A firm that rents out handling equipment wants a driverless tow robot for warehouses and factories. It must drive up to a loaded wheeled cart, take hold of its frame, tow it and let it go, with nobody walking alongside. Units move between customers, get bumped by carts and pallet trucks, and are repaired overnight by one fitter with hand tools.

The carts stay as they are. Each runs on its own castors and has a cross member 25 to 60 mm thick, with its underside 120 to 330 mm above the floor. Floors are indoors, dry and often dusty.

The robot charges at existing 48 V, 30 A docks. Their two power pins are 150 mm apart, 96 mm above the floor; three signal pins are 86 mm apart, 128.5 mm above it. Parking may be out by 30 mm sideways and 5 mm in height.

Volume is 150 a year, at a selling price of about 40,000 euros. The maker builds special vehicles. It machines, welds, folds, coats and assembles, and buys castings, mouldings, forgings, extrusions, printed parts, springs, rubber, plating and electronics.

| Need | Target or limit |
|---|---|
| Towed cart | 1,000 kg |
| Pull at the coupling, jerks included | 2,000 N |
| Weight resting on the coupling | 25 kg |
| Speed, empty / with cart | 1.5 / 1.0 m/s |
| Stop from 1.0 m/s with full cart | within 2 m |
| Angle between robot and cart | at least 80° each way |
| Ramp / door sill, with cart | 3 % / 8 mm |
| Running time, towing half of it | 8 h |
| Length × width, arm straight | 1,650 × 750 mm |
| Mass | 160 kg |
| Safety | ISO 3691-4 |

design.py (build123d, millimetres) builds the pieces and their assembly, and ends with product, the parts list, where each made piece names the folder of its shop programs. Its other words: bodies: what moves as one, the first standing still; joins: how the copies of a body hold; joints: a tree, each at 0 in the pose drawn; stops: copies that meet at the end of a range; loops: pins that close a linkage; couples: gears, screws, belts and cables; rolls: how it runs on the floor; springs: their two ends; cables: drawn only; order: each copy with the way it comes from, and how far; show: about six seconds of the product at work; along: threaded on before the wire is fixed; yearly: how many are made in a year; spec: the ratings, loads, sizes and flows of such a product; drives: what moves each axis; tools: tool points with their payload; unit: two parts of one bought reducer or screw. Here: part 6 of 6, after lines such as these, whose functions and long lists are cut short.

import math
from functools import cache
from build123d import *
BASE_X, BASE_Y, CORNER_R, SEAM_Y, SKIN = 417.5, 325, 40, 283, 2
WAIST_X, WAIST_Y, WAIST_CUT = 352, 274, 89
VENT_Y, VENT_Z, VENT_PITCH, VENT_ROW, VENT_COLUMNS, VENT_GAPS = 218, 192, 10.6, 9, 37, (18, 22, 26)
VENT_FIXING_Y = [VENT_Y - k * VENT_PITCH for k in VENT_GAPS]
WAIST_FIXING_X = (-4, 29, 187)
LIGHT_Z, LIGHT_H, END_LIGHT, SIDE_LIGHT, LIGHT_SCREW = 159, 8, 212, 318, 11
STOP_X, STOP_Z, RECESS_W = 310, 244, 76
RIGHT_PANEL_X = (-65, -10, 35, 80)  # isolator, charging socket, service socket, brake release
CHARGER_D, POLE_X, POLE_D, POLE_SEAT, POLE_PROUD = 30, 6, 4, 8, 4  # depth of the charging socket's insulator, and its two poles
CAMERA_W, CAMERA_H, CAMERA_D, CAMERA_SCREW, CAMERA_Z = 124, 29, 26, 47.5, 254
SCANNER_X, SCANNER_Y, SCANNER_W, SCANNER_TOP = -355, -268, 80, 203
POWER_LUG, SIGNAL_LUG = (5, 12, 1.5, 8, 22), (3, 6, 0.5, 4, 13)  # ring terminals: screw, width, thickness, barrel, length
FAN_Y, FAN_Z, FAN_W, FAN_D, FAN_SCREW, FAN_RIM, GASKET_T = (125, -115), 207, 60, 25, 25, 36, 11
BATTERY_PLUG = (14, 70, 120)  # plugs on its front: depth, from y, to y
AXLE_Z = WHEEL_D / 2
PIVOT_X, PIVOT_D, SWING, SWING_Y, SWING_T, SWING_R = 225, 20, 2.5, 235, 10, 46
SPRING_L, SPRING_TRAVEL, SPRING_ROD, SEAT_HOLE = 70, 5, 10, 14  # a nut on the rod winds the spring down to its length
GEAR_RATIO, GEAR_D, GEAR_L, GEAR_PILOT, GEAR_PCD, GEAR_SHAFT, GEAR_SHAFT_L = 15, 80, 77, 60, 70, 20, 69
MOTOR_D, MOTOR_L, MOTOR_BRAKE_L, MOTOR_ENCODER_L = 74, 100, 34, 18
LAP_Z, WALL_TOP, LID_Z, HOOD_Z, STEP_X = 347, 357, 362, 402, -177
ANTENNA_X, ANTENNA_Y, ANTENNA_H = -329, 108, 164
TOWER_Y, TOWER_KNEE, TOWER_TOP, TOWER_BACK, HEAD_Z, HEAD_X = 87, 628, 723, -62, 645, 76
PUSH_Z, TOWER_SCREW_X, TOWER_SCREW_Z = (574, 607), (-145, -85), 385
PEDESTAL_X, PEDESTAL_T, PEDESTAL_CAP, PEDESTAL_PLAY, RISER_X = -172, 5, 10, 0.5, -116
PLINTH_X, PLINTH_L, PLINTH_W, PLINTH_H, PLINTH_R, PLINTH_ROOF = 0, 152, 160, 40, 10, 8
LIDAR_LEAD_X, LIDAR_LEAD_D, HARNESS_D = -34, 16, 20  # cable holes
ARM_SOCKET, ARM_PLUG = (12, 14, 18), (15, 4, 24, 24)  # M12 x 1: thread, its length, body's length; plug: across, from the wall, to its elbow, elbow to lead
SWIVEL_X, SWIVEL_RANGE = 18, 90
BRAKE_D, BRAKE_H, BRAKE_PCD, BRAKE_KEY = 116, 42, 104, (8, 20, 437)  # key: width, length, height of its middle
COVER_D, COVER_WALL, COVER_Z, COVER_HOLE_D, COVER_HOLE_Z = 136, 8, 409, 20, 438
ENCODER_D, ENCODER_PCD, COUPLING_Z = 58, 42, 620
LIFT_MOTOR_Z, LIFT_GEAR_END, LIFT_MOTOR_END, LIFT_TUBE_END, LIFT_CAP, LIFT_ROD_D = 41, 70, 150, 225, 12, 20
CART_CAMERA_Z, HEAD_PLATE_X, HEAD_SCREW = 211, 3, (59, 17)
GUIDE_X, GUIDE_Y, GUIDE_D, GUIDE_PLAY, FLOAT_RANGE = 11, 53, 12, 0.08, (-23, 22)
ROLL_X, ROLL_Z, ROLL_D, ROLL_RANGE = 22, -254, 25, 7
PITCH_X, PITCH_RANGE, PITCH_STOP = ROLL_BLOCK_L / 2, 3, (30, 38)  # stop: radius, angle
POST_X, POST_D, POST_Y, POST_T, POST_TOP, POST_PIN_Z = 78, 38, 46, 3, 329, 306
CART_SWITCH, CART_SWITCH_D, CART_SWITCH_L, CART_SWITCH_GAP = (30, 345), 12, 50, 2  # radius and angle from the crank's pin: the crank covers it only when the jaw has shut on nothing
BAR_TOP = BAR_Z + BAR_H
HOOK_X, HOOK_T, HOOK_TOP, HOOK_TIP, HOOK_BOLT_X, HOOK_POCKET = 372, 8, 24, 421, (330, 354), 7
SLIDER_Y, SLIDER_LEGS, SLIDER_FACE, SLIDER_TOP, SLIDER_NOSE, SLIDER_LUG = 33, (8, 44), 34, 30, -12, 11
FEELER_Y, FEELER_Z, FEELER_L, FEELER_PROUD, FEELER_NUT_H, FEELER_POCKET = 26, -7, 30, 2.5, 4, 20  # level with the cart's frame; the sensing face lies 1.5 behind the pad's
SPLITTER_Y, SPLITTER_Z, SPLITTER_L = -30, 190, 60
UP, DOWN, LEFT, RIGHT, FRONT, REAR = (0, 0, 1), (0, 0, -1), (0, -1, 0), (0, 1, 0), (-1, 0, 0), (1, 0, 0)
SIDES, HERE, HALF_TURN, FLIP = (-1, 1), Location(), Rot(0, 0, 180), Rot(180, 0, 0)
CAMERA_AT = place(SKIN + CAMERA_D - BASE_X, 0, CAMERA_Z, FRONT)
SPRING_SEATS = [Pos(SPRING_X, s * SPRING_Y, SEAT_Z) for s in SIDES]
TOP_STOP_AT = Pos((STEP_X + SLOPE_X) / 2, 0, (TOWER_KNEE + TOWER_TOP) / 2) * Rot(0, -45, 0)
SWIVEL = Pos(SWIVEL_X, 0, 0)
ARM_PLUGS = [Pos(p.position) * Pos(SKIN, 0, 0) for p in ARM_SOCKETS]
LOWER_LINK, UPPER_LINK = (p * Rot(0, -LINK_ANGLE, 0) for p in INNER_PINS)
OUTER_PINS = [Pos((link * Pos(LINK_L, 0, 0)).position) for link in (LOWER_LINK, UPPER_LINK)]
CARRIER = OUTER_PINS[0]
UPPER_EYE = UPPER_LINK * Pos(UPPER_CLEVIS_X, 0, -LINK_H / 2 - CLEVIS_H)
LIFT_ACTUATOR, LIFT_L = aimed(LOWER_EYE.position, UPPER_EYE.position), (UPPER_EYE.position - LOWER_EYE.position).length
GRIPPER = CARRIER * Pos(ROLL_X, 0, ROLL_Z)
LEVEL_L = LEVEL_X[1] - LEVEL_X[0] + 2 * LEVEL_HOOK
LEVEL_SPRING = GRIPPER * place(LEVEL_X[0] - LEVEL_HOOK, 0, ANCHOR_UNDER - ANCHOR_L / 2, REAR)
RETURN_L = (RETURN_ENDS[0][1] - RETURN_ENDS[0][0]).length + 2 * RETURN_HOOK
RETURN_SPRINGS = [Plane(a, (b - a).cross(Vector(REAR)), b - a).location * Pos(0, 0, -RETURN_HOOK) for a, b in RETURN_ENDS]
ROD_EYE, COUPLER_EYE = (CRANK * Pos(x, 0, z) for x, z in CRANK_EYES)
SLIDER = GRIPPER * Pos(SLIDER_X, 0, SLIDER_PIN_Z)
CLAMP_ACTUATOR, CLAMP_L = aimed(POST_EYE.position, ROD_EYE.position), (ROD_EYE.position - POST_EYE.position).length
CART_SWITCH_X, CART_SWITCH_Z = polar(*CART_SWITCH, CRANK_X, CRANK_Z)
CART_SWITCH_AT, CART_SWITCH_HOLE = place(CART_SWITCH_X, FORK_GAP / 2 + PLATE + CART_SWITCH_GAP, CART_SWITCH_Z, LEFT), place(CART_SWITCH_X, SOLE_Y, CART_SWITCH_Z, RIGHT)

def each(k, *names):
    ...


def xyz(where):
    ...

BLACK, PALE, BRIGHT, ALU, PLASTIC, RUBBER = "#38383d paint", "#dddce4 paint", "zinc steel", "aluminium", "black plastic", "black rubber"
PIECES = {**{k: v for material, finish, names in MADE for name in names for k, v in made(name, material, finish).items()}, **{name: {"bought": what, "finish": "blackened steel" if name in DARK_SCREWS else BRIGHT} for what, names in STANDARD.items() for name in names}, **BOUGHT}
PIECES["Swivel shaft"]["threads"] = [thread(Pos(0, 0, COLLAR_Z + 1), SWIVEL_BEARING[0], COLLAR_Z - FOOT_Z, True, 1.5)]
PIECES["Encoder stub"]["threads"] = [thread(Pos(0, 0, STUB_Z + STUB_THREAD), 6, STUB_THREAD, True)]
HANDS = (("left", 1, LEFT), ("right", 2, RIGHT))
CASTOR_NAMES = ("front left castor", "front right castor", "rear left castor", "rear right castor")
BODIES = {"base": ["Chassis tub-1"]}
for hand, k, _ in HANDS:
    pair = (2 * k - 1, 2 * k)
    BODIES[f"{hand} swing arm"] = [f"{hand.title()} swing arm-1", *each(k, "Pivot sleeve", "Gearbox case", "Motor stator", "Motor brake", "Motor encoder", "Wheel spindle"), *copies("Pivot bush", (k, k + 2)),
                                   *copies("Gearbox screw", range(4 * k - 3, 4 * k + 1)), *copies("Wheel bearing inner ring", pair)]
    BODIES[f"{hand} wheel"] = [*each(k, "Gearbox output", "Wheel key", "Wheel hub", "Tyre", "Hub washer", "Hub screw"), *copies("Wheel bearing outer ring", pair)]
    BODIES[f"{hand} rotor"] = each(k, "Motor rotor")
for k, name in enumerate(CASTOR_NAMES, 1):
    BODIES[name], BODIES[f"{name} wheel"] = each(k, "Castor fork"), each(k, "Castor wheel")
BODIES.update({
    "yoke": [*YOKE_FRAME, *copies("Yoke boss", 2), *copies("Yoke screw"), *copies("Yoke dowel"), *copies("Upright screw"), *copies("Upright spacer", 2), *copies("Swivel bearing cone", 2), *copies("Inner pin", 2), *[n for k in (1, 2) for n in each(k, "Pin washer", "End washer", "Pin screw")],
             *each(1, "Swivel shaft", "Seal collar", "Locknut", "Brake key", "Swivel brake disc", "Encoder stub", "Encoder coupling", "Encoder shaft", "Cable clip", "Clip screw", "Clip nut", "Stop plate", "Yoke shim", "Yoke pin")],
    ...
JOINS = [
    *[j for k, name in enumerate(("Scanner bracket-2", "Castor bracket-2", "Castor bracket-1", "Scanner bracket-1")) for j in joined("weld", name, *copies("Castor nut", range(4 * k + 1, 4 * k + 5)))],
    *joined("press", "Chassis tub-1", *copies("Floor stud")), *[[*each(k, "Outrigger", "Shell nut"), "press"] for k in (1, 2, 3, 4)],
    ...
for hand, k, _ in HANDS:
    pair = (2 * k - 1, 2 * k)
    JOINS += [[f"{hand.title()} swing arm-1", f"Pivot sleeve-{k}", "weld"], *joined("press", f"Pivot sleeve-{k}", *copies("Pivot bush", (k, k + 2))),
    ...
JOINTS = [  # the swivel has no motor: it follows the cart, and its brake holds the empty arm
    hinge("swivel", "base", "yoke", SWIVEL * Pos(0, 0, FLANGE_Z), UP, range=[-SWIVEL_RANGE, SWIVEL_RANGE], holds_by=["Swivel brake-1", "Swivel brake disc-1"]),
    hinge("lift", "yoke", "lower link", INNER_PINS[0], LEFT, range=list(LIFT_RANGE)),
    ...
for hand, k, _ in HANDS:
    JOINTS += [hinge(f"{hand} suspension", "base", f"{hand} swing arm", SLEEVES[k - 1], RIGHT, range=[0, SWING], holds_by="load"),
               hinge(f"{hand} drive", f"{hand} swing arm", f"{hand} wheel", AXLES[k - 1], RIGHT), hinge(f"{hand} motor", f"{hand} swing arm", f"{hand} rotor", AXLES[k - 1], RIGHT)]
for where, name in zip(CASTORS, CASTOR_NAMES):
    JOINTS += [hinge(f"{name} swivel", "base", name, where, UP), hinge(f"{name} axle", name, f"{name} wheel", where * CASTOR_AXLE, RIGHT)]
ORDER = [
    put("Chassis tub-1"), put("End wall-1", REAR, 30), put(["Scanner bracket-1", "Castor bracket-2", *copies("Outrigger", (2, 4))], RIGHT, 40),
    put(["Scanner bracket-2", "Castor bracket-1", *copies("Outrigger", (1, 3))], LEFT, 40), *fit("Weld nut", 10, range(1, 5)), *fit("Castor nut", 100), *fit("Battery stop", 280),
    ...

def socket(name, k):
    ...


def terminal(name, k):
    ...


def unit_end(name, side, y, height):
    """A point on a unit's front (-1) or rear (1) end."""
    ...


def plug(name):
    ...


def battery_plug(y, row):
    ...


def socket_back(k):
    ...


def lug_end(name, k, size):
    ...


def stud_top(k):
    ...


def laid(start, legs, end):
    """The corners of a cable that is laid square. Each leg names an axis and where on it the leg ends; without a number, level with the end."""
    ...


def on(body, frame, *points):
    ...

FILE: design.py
def cable(d, finish, *route, beside=0):
    """A route is corners, and before them the name of the body that carries them if it isn't the base. Bends have a radius of a little over 3 d, or of the thicker cable that it lies beside."""
    body, corners = "base", []
    for item in route:
        if isinstance(item, str):
            body = item
        else:
            corners.append((body, Vector(item)))
    ways = [(b - a).normalized() for (_, a), (_, b) in zip(corners, corners[1:])]
    through = [(*corners[0], ways[0])]
    for (body, corner), before, after in zip(corners[1:], ways, ways[1:]):
        back = 3.2 * max(d, beside) * math.tan(math.radians(before.get_angle(after)) / 2)
        through += [(body, corner - before * back, before), (body, corner + after * back, after)]
    through.append((*corners[-1], ways[-1]))
    kept = [through[0], *[a for a, b in zip(through[1:], through[2:]) if min((b[1] - a[1]).dot(a[2]), (a[1] - through[0][1]).length) > 1], through[-1]]
    return {"d": d, "finish": finish, "through": [[body, xyz(at), xyz(way)] for body, at, way in kept]}


def wire(d, finish, start, legs, end):
    return cable(d, finish, *laid(start, legs, end))


def drive_lead(d, finish, hand, start, legs, end):
    """From a gearmotor, which swings with its arm, to the base."""
    x, y, z = start
    first, *rest = laid((x, y if hand == "right" else -y, z), legs, end)
    return cable(d, finish, f"{hand} swing arm", first, "base", *rest)


def up_the_arm(k):
    """From its plug, round the swivel and through the yoke's clip to the upper link. The four leads lie two by two, the thick ones beneath."""
    side, up = LOOM_SIDE * SIDES[k % 2], LOOM_UP * SIDES[k // 2]
    x, y, z = ARM_PLUGS[k].position + Vector(ARM_PLUG[2], 0, ARM_PLUG[3])
    level, far = 624 + up, -44 + side
    return [(x, y, z), (x + side, y, level), (x + side, -8, level), *on("yoke", SWIVEL, (x - SWIVEL_X + side, far, level), (16 - side, far, level - 3), (27 - side, side, level - 3), (112, side, level - 3)),
            *on("upper link", UPPER_LINK, (38, side, 29 + up))]


def through_link(y, z, over):
    """In at the front slot, along the link at y and z, and out at the rear slot; there it lies over the link, and goes through the clip."""
    return on("upper link", UPPER_LINK, (96, y, z), (352, y, z), (392, y + 3, over), (440, y + 3, over))


def feeler_lead(s):
    """With a loop in the sole for the slider's travel."""
    x, z = POST_X + POST_T + 13, SPLITTER_Z - SPLITTER_L / 2
    return cable(3, RUBBER, *on("slider", SLIDER, (SLIDER_LEGS[1] + FEELER_PROUD - FEELER_L, s * FEELER_Y, FEELER_Z), (-6, s * FEELER_Y, FEELER_Z), (-26, s * 32, FEELER_Z), (-26, s * 32, -35)),
                 *on("gripper", GRIPPER, (200, s * 32, -18), (200, s * 30, 15), (122, s * 30, 15), (122, s * 30, z - 30), *[(122, -24, z - 30)] * (s > 0), (x, SPLITTER_Y + 3 + 3 * s, z - 30), (x, SPLITTER_Y + 3 + 3 * s, z)))


RED, BLUE, GREY, ORANGE, GREEN = "red rubber", "blue rubber", "grey rubber", "orange rubber", "green rubber"
HYBRID, LOOM_SIDE, LOOM_UP = 6, 3.2, 3  # the actuators' leads: two cores of 0.75 mm2, and the signal cores in a screen of their own
ISOLATOR_X, CHARGER_X, SERVICE_X, RELEASE_X = RIGHT_PANEL_X
ISOLATOR_BACK, PANEL_BACK = WAIST_Y - SKIN - 54, WAIST_Y - SKIN - 30
CAMERA_BACK, LIGHT_END = CAMERA_AT.position.X, (BASE_X - SKIN - 4, END_LIGHT + LIGHT_SCREW + 6, SIDE_LIGHT + LIGHT_SCREW + 6, BASE_Y - SKIN - 4)
MOTOR_SOCKET, ENCODER_SOCKET, MONITOR_SOCKET = (MOTOR_D / 2 + 10, 85, AXLE_Z), (25, 17, AXLE_Z + 2), (0, 15, AXLE_Z + 25)  # on the right drive
# A lead of several cores, such as a motor's or a converter's with its return, is one cable
CABLES = [
    # 48 V; the drive contactor's terminals 1 and 2 are its battery side, 3 and 4 its load side
    wire(7, RED, battery_plug(BATTERY_PLUG[2], -0.5), "y160 x-164 z214 x y z", terminal("Main fuse", 1)),
    wire(7, RED, terminal("Main fuse", 3), "z x y", (ISOLATOR_X - 12, ISOLATOR_BACK, STOP_Z)),
    wire(7, RED, (ISOLATOR_X + 12, ISOLATOR_BACK, STOP_Z + 12), "y176 x88 z200 y z144 x z", terminal("Drive contactor", 1)),
    wire(7, RED, terminal("Drive contactor", 3), "z114 y x z", terminal("Motor drive", 4)),
    wire(7, RUBBER, battery_plug(-BATTERY_PLUG[2], -0.5), "y-160 x y z", terminal("Return bar", 1)),
    wire(7, RUBBER, terminal("Return bar", 5), "z128 x z", terminal("Motor drive", 3)),
    wire(3, RED, terminal("Drive contactor", 2), "z101 y x z", terminal("Precharge unit", 1)),
    wire(3, RED, terminal("Drive contactor", 4), "z101 x360 y x z", terminal("Precharge unit", 2)),
    wire(5, ORANGE, terminal("Motor drive", 5), "z90 y x z", terminal("Brake resistor", 1)),
    wire(4, RED, (ISOLATOR_X + 12, ISOLATOR_BACK, STOP_Z - 12), "y x z", terminal("Branch fuse", 1)),
    wire(4, RED, terminal("Branch fuse", 2), "z195 y-60 z156 x z y", socket("Converter 24 V", 4)),
    wire(4, RUBBER, terminal("Return bar", 2), "z144 x y-27 z y", socket("Converter 24 V", 1)),
    wire(4, RUBBER, socket("Converter 24 V", 3), "y-32 z144 x-40 z x y", socket("Converter 12 V", 1)),
    # charging
    wire(6, RED, lug_end("Power lug", 0, POWER_LUG), "y146 x z136 y z", terminal("Charge contactor", 1)),
    wire(6, RED, terminal("Charge contactor", 2), "z140 y152 z220 x y z", terminal("Main fuse", 2)),
    wire(6, RUBBER, lug_end("Power lug", 1, POWER_LUG), "y-146 x y z", terminal("Return bar", 3)),
    wire(5, RED, (CHARGER_X - POLE_X, PANEL_BACK - POLE_PROUD, STOP_Z), "y221 z128 y x z", terminal("Charge contactor", 3)),  # to the contactor's battery side, so that a flat pack can be charged
    wire(5, RUBBER, (CHARGER_X + POLE_X, PANEL_BACK - POLE_PROUD, STOP_Z), "y221 z128 y36 x y z", terminal("Return bar", 4)),
    *[wire(2.5, GREY, lug_end("Signal lug", k, SIGNAL_LUG), legs, battery_plug(BATTERY_PLUG[1], row)) for k, (legs, row) in enumerate((("z107 y61 z x y", 1), ("z92 x z y", -1), ("z100 x z y", 0)))],
    # wheel motors with their brakes; each encoder has a lead to the drive and one to the safety controller
    drive_lead(8, ORANGE, "left", MOTOR_SOCKET, "x z128 y z", terminal("Motor drive", 1)),
    drive_lead(8, ORANGE, "right", MOTOR_SOCKET, "x z128 y z", terminal("Motor drive", 2)),
    drive_lead(4, GREY, "left", ENCODER_SOCKET, "x40 z y92 x y", socket("Motor drive", 1)),
    drive_lead(4, GREY, "right", ENCODER_SOCKET, "x132 y92 x z y", socket("Motor drive", 2)),

    drive_lead(4, GREY, "left", MONITOR_SOCKET, "z144 x-48 y-148 x z263 y z", terminal("Safety controller", 9)),
    drive_lead(4, GREY, "right", MONITOR_SOCKET, "z136 x-48 y-148 x z263 y z", terminal("Safety controller", 10)),
    wire(4, GREY, (RELEASE_X, PANEL_BACK, STOP_Z), "y220 x y164 z76 y96 z y", socket("Motor drive", 6)),
    # 24 V and 12 V
    wire(5, RED, socket("Converter 24 V", 2), "y-30 z104 y z200 x z", terminal("Terminal block", 10)),
    wire(4, RUBBER, socket("Converter 12 V", 2), "y-46 z140 x84 y-20 z x y", socket("Computer", 8)),
    wire(4, RUBBER, terminal("Terminal block", 1), "z y-53 z224 x z y", socket("Safety controller", 5)),
    wire(4, RUBBER, terminal("Terminal block", 2), "z204 x124 y-24 x y z", plug("logic")),
    wire(5, RUBBER, terminal("Terminal block", 3), "z212 y-44 x z246 y z", terminal("Arm relay", 1)),
    wire(5, RUBBER, terminal("Arm relay", 2), "z246 y x z", plug("supply")),
    wire(3, RUBBER, terminal("Terminal block", 4), "z y-60 x y", (27 - WAIST_X, FAN_Y[0] - FAN_W / 2, FAN_Z + 5)),
    wire(3, RUBBER, terminal("Terminal block", 5), "z193 y-32 z172 x y-75 z y", (27 - WAIST_X, FAN_Y[1] + FAN_W / 2, FAN_Z + 5)),
    wire(4, RUBBER, terminal("Terminal block", 6), "z236 x104 y96 z84 x z y", socket("Motor drive", 5)),
    wire(4, RUBBER, terminal("Terminal block", 8), "z196 y40 x204 z x y", socket("Network switch", 6)),
    wire(4, RUBBER, terminal("Terminal block", 9), "z196 y x300 z84 x z", terminal("Light controller", 1)),
    # lights and sounder
    wire(4, RUBBER, terminal("Light controller", 3), "z76 x336 y z x", (BASE_X - SKIN - 8, -42, LIGHT_Z)),
    *[cable(3, RUBBER, *[(s * x, t * y, LIGHT_Z) for x, y in (LIGHT_END[:2], (LIGHT_END[0], 290), (382.5, LIGHT_END[3]), LIGHT_END[2:])]) for s, t in ((1, 1), (1, -1), (-1, -1))],
    wire(3, RUBBER, terminal("Light controller", 4), "z69 x z", terminal("Sounder", 1)),
    # safety circuit
    wire(5, GREY, (SCANNER_X + SCANNER_W / 2, -245, 140), "x-264 z x-132 y-50 x y", socket("Safety controller", 1)),
    wire(5, GREY, (-SCANNER_X - SCANNER_W / 2, 245, 140), "x264 y176 z x64 y16 x y", socket("Safety controller", 4)),
    wire(4, GREY, (STOP_X, SKIN + 44 - WAIST_Y, STOP_Z), "y x100 z276 x z", terminal("Safety controller", 5)),
    cable(4, GREY, *laid(terminal("Safety controller", 4), "z268 y x z", (RISER_X, -13, 560)), xyz(TOP_STOP_AT * Pos(0, 0, -72)), xyz(TOP_STOP_AT * Pos(0, 0, -SKIN - 44))),
    wire(3, GREY, terminal("Safety controller", 2), "z268 y-24 x-120 y z x", (STEP_X + 30, -4, PUSH_Z[0])),
    wire(3, GREY, terminal("Safety controller", 3), "z276 y x-124 z x", (STEP_X + 30, 4, PUSH_Z[1])),
    wire(4, GREY, terminal("Safety controller", 7), "z268 x92 z120 y96 z x y", socket("Motor drive", 3)),
    wire(4, GREY, terminal("Safety controller", 6), "z263 y-40 x z y", socket("Drive contactor", 1)),
    wire(3, GREY, terminal("Safety controller", 11), "z259 x84 z96 x y z", terminal("Precharge unit", 3)),
    wire(4, GREY, terminal("Safety controller", 1), "z268 y-148 x z112 y40 z y", socket("Charge contactor", 1)),
    wire(4, GREY, terminal("Safety controller", 8), "z263 y-68 x y z", terminal("Arm relay", 3)),
    wire(3, GREY, unit_end("Tilt sensor", 1, -95, 9), "x-144 z x", unit_end("Safety controller", -1, -95, 31)),
    # the shell's earth screws to the chassis
    wire(3, GREEN, (10 - WAIST_X, VENT_FIXING_Y[1], VENT_Z), "x y z", stud_top(8)),
    wire(3, GREEN, (WAIST_FIXING_X[1], 10 - WAIST_Y, VENT_Z), "y-176 x52 z228 y x z", stud_top(3)),
    # data
    wire(4, BLUE, socket("Computer", 7), "y5 z220 x y z", plug("can in")),
    wire(4, BLUE, plug("can out"), "z204 y104 x104 z x y", socket("Motor drive", 4)),
    wire(4, BLUE, socket("Motor drive", 7), "y104 x136 z71 x y z", terminal("Light controller", 2)),
    wire(4, BLUE, battery_plug(BATTERY_PLUG[2], 1), "y160 z96 x-120 z y5 x y", socket("Computer", 1)),
    wire(3, RUBBER, socket("Inertial sensor", 1), "y-4 x20 z x y", socket("Computer", 6)),
    wire(3.5, RUBBER, (CAMERA_BACK, 24, CAMERA_Z), f"x-378 y{CAMERA_SCREW} x y7 z y", socket("Computer", 2)),
    wire(3.5, RUBBER, (-CAMERA_BACK, -24, CAMERA_Z), f"x378 y{-CAMERA_SCREW} x y7 z y", socket("Computer", 3)),
    wire(5, BLUE, socket("Computer", 5), "y-32 x z212 y28 z y", socket("Network switch", 1)),
    wire(5, BLUE, socket("Safety controller", 6), "y8 z228 x y40 z y", socket("Network switch", 2)),
    wire(5, BLUE, (SERVICE_X, PANEL_BACK, STOP_Z), "y32 x252 z x y", socket("Network switch", 3)),
    wire(5, BLUE, socket("Network switch", 4), "y50 z340 y-26 x-104 z612 y-64 z656 x y z", (PLINTH_X + LIDAR_LEAD_X, 0, TOWER_TOP + PLINTH_H)),
    wire(4, BLUE, socket("Network switch", 5), "y z216 y72 x-176 z x y", socket("Radio", 3)),
    wire(3, RUBBER, socket("Radio", 1), "y z", (ANTENNA_X, ANTENNA_Y, HOOD_Z - 10)),
    wire(3, RUBBER, socket("Radio", 2), "y55 z312 x-288 y x z", (ANTENNA_X, -ANTENNA_Y, HOOD_Z - 10)),
    # swivel, and the tower's leads to the arm's sockets
    wire(4, GREY, plug("encoder"), "z325 x-110 y-15 z625 y-43 z x y", (SWIVEL_X, -ENCODER_D / 2, 670)),
    wire(4, GREY, socket("Safety controller", 3), "y-52 z258 x-126 y-26 z590 y-56 x-90 z x y", (SWIVEL_X, -ENCODER_D / 2, 682)),
    wire(4, RUBBER, plug("brake"), "z186 x224 z332 x-68 z y x", (SWIVEL_X - BRAKE_D / 2, 0, COVER_HOLE_Z)),
    *[wire(HYBRID, RUBBER, plug(name), "z270 y z326 x-108 z x", socket_back(k)) for k, name in enumerate(("lift", "gripper"))],
    wire(4, RUBBER, socket("Computer", 4), "y-6 x-116 z250 y20 z y x", socket_back(2)),
    wire(4, GREY, socket("Safety controller", 2), "y-36 z250 x-126 y20 z y x", socket_back(3)),
    # arm; the lift's lead turns back under the link's open slot, and the two to the gripper hang in a jog that gives it its float, roll and pitch
    cable(HYBRID, RUBBER, *up_the_arm(0), *on("upper link", UPPER_LINK, (98, -LOOM_SIDE, -6), (130, -LOOM_SIDE, -6), (180, -19.5, -6), (385, -19.5, -6), (385, 19.5, -6), (335, 19.5, -6), (290, 9.5, 0), (259, 9.5, 0), (239, 8, -18.5)),
          *on("lift case", LIFT_ACTUATOR, (75, 0, LIFT_MOTOR_Z + 26), (49, 0, LIFT_MOTOR_Z + 26))),
    cable(HYBRID, RUBBER, *up_the_arm(1), *through_link(LOOM_SIDE, 2, 20), *on("upper link", UPPER_LINK, (462, 36, 24)), *on("carrier", CARRIER, (46, 36, 178), (46, -44, 178), (46, -44, 60), (46, -44, -6)),
          *on("gripper", GRIPPER, (48, -8, 244), (48, -20, 118), (POST_X + 12, -24, 118), (POST_X + 12, -24, SPLITTER_Z - SPLITTER_L / 2))),
    cable(4, RUBBER, *up_the_arm(2), *through_link(-LOOM_SIDE, 6, 25), *on("upper link", UPPER_LINK, (462, 36, 31)), *on("carrier", CARRIER, (18, 43, 177), (18, 43, CART_CAMERA_Z - CAMERA_H / 2)), beside=HYBRID),
    cable(4, GREY, *up_the_arm(3), *through_link(LOOM_SIDE, 7.5, 26), *on("upper link", UPPER_LINK, (456, 46, 24)), *on("carrier", CARRIER, (40, 50, 178), (40, 50, 60), (40, 50, -30)),
          *on("gripper", GRIPPER, (POST_X + 22, 50, 224), (POST_X + 22, 50, 110), (122, 82, CART_SWITCH_Z), (CART_SWITCH_X, 82, CART_SWITCH_Z), xyz(CART_SWITCH_AT * Pos(0, 0, -CART_SWITCH_L)))),
    cable(4, RUBBER, *on("gripper", GRIPPER, (POST_X + 12, -34, SPLITTER_Z + SPLITTER_L / 2), (POST_X + 12, -34, 265)), *on("clamp case", CLAMP_ACTUATOR, (41, -16, -8))),
    feeler_lead(-1), feeler_lead(1),
]

WHEEL_TORQUE, LIFT_LEVER = 1.9 * GEAR_RATIO * 0.94, 0.122  # N m after the gearbox; the actuator's shortest lever in metres, at the top of the lift
product = {
    "name": "Autonomous tow robot with parallel-link gripper arm",
    "yearly": 150,
    "pieces": PIECES,
    "bodies": BODIES,
    "joins": JOINS,
    "joints": JOINTS,
    "loops": [{"between": between, "at": xyz(at), "axis": list(LEFT)} for between, at in (
        (["upper link", "carrier"], OUTER_PINS[1]), (["lift rod", "upper link"], UPPER_EYE), (["coupler", "slider"], SLIDER), (["clamp rod", "crank"], ROD_EYE))],
    "couples": [{"follows": f"{hand} motor", "drive": f"{hand} drive", "ratio": GEAR_RATIO, "between": each(k, "Motor rotor", "Gearbox output"), "unit": True} for hand, k, _ in HANDS],
    "stops": [*[{"joint": "swivel", "at": s * SWIVEL_RANGE, "between": ["Stop plate-1", f"Swivel buffer-{k}"]} for k, s in enumerate(SIDES, 1)],
              *[{"joint": "gripper roll", "at": s * ROLL_RANGE, "between": ["Roll block-1", f"Roll buffer-{k}"]} for k, s in enumerate(SIDES, 1)],
              *[{"joint": "float", "at": at, "between": pair} for at, pair in zip(FLOAT_RANGE, (["Guide bush-1", "Guide tie-1"], ["Guide bush-2", "Guide lug-1"]))],
              *[{"joint": "gripper pitch", "at": s * PITCH_RANGE, "between": ["Sole-1", "Pitch stop-1"]} for s in SIDES],
              *[{"joint": f"{hand} suspension", "at": SWING, "between": [f"{hand.title()} swing arm-1", f"Bump stop-{k}"]} for hand, k, _ in HANDS]],
    "springs": [*[{"copy": f"Suspension spring-{k}", "from": [f"{hand} swing arm", xyz(SPRING_SEATS[k - 1])], "to": ["base", xyz(SPRING_SEATS[k - 1] * Pos(0, 0, SPRING_L))]} for hand, k, _ in HANDS],
                *[{"copy": f"Return spring-{k}", "from": ["roll block", xyz(p)], "to": ["carrier", xyz(p * Pos(0, 0, RETURN_L))]} for k, p in enumerate(RETURN_SPRINGS, 1)],
                {"copy": "Level spring-1", "from": ["roll block", xyz(LEVEL_SPRING)], "to": ["gripper", xyz(LEVEL_SPRING * Pos(0, 0, LEVEL_L))]}],
    "rolls": {"along": list(FRONT), "wheels": [*[[f"{hand} drive", f"Tyre-{k}"] for hand, k, _ in HANDS], *[[f"{name} axle", f"Castor wheel-{k}"] for k, name in enumerate(CASTOR_NAMES, 1)]]},
    "drives": [*[{"joint": f"{hand} drive", "by": each(k, "Motor stator", "Motor rotor"), "rated": round(WHEEL_TORQUE), "peak": round(2.5 * WHEEL_TORQUE), "speed": 1200, "brake": True} for hand, k, _ in HANDS],
               # The arm board limits both actuators to their rated current. The lift has a brake, the clamp's screw locks itself.
               {"joint": "lift", "by": ["Lift actuator-1", "Lift rod-1"], "rated": round(2000 * LIFT_LEVER), "peak": round(2000 * LIFT_LEVER), "speed": 5, "brake": True},
               {"joint": "clamp", "by": ["Clamp actuator-1", "Clamp rod-1"], "rated": 1500, "peak": 1500, "speed": 10, "brake": True}],
    "tools": [{"on": "Hook-1", "at": xyz(GRIPPER * Pos(HOOK_X - 10, 0, BAR_TOP)), "payload_kg": 25}],  # the cart of 1,000 kg is towed on its own wheels; this is what the hook may lift
    # 48 V, 80 A: battery of 2,880 Wh, main fuse, isolator, drive contactor with the precharge unit across it, motor drive; back by the return bar. Each wheel motor takes 14 A, 35 A at its peak,
    #   with its 24 V brake in the same orange cable. The drive's chopper feeds the brake resistor. The key switch on the right lifts the wheel brakes, so that the robot can be pushed.
    # Charging, 30 A: contacts, charge contactor, fuse; the three small contacts go to the battery's management. The socket on the right charges a flat pack, past the contactor and back by the return bar.
    # 24 V, 15 A: branch fuse ahead of the drive contactor, converter, terminal block; from its fused ways the safety controller (which feeds the scanners), the motor drive's logic and brakes,
    #   the network switch (which feeds lidar and radio), the fans, the light controller (four bars and the sounder, by CAN), the arm board's logic and, through the arm relay, its bridges (7.5 A).
    # 12 V, 8 A: converter, computer; its USB feeds the three cameras and the inertial sensor.
    # Both stop buttons, both scanners, the two push buttons and both wheel encoders are inputs of the safety controller. It picks the scanners' fields by speed and direction.
    #   The tilt sensor has an input of its own: with a cart, 0.5 m/s is the limit on more than 1 degree of slope, and after it for 1.1 m and the longest cart's length.
    #   The computer limits the drives' pull to suit the lift's height, so that the front castors stay down.
    #   The cart switch and the swivel encoder's safe output reach it by leads of their own. Only while the switch proves the jaw shut on nothing does it allow 1.5 m/s and the short fields;
    #   else, and at any fault of that lead, it takes a cart for granted: 1.0 m/s, fields for a stop of 2 m, and the cart's outline at the swivel's angle.
    #   At a stop it opens the arm relay and has the drive brake on a ramp; then it drops safe torque off, the wheel brakes and the drive contactor. It reads both contactors back.
    # The arm board has a bridge each for the lift (3.5 A) and the clamp (3 A), a switch for the swivel's brake (1 A), the swivel encoder's CAN, and divided 24 V inputs for the lift's Hall encoder, two grip sensors
    #   and the clamp's end switch. Each lead that leaves it has its own fuse. The leads of lift, gripper, cart camera and cart switch unplug on the tower's back wall; the motors' cores and contacts bear 6 A.
    "cables": CABLES,
    "order": ORDER,
    "show": [{"move": {"lift": -22}, "seconds": 1.2}, {"move": {"roll": -250}, "seconds": 1}, {"move": {"lift": -14}, "seconds": 0.6}, {"move": {"clamp": 45}, "seconds": 0.8},
             {"move": {"roll": 250, "swivel": 35, "float": 15, "gripper pitch": 2}, "seconds": 1.4}, {"move": {"clamp": 0, "lift": 15, "swivel": -60, "float": 0, "gripper pitch": 0}, "seconds": 1.4}, {"move": {"lift": 0, "swivel": 0, "roll": 0}, "seconds": 1}],
    "spec": {"grams": 158000,
             "volts": 48, "watts": 310, "run_hours": 8,  # 190 W standing, 210 W more while it tows, which is half the time, and 30 W more while it runs empty
             "loads": [{"on": "Hook-1", "newtons": 2000, "way": list(REAR), "at": xyz(GRIPPER * Pos(HOOK_X, 0, BAR_TOP + 12))}]},
}
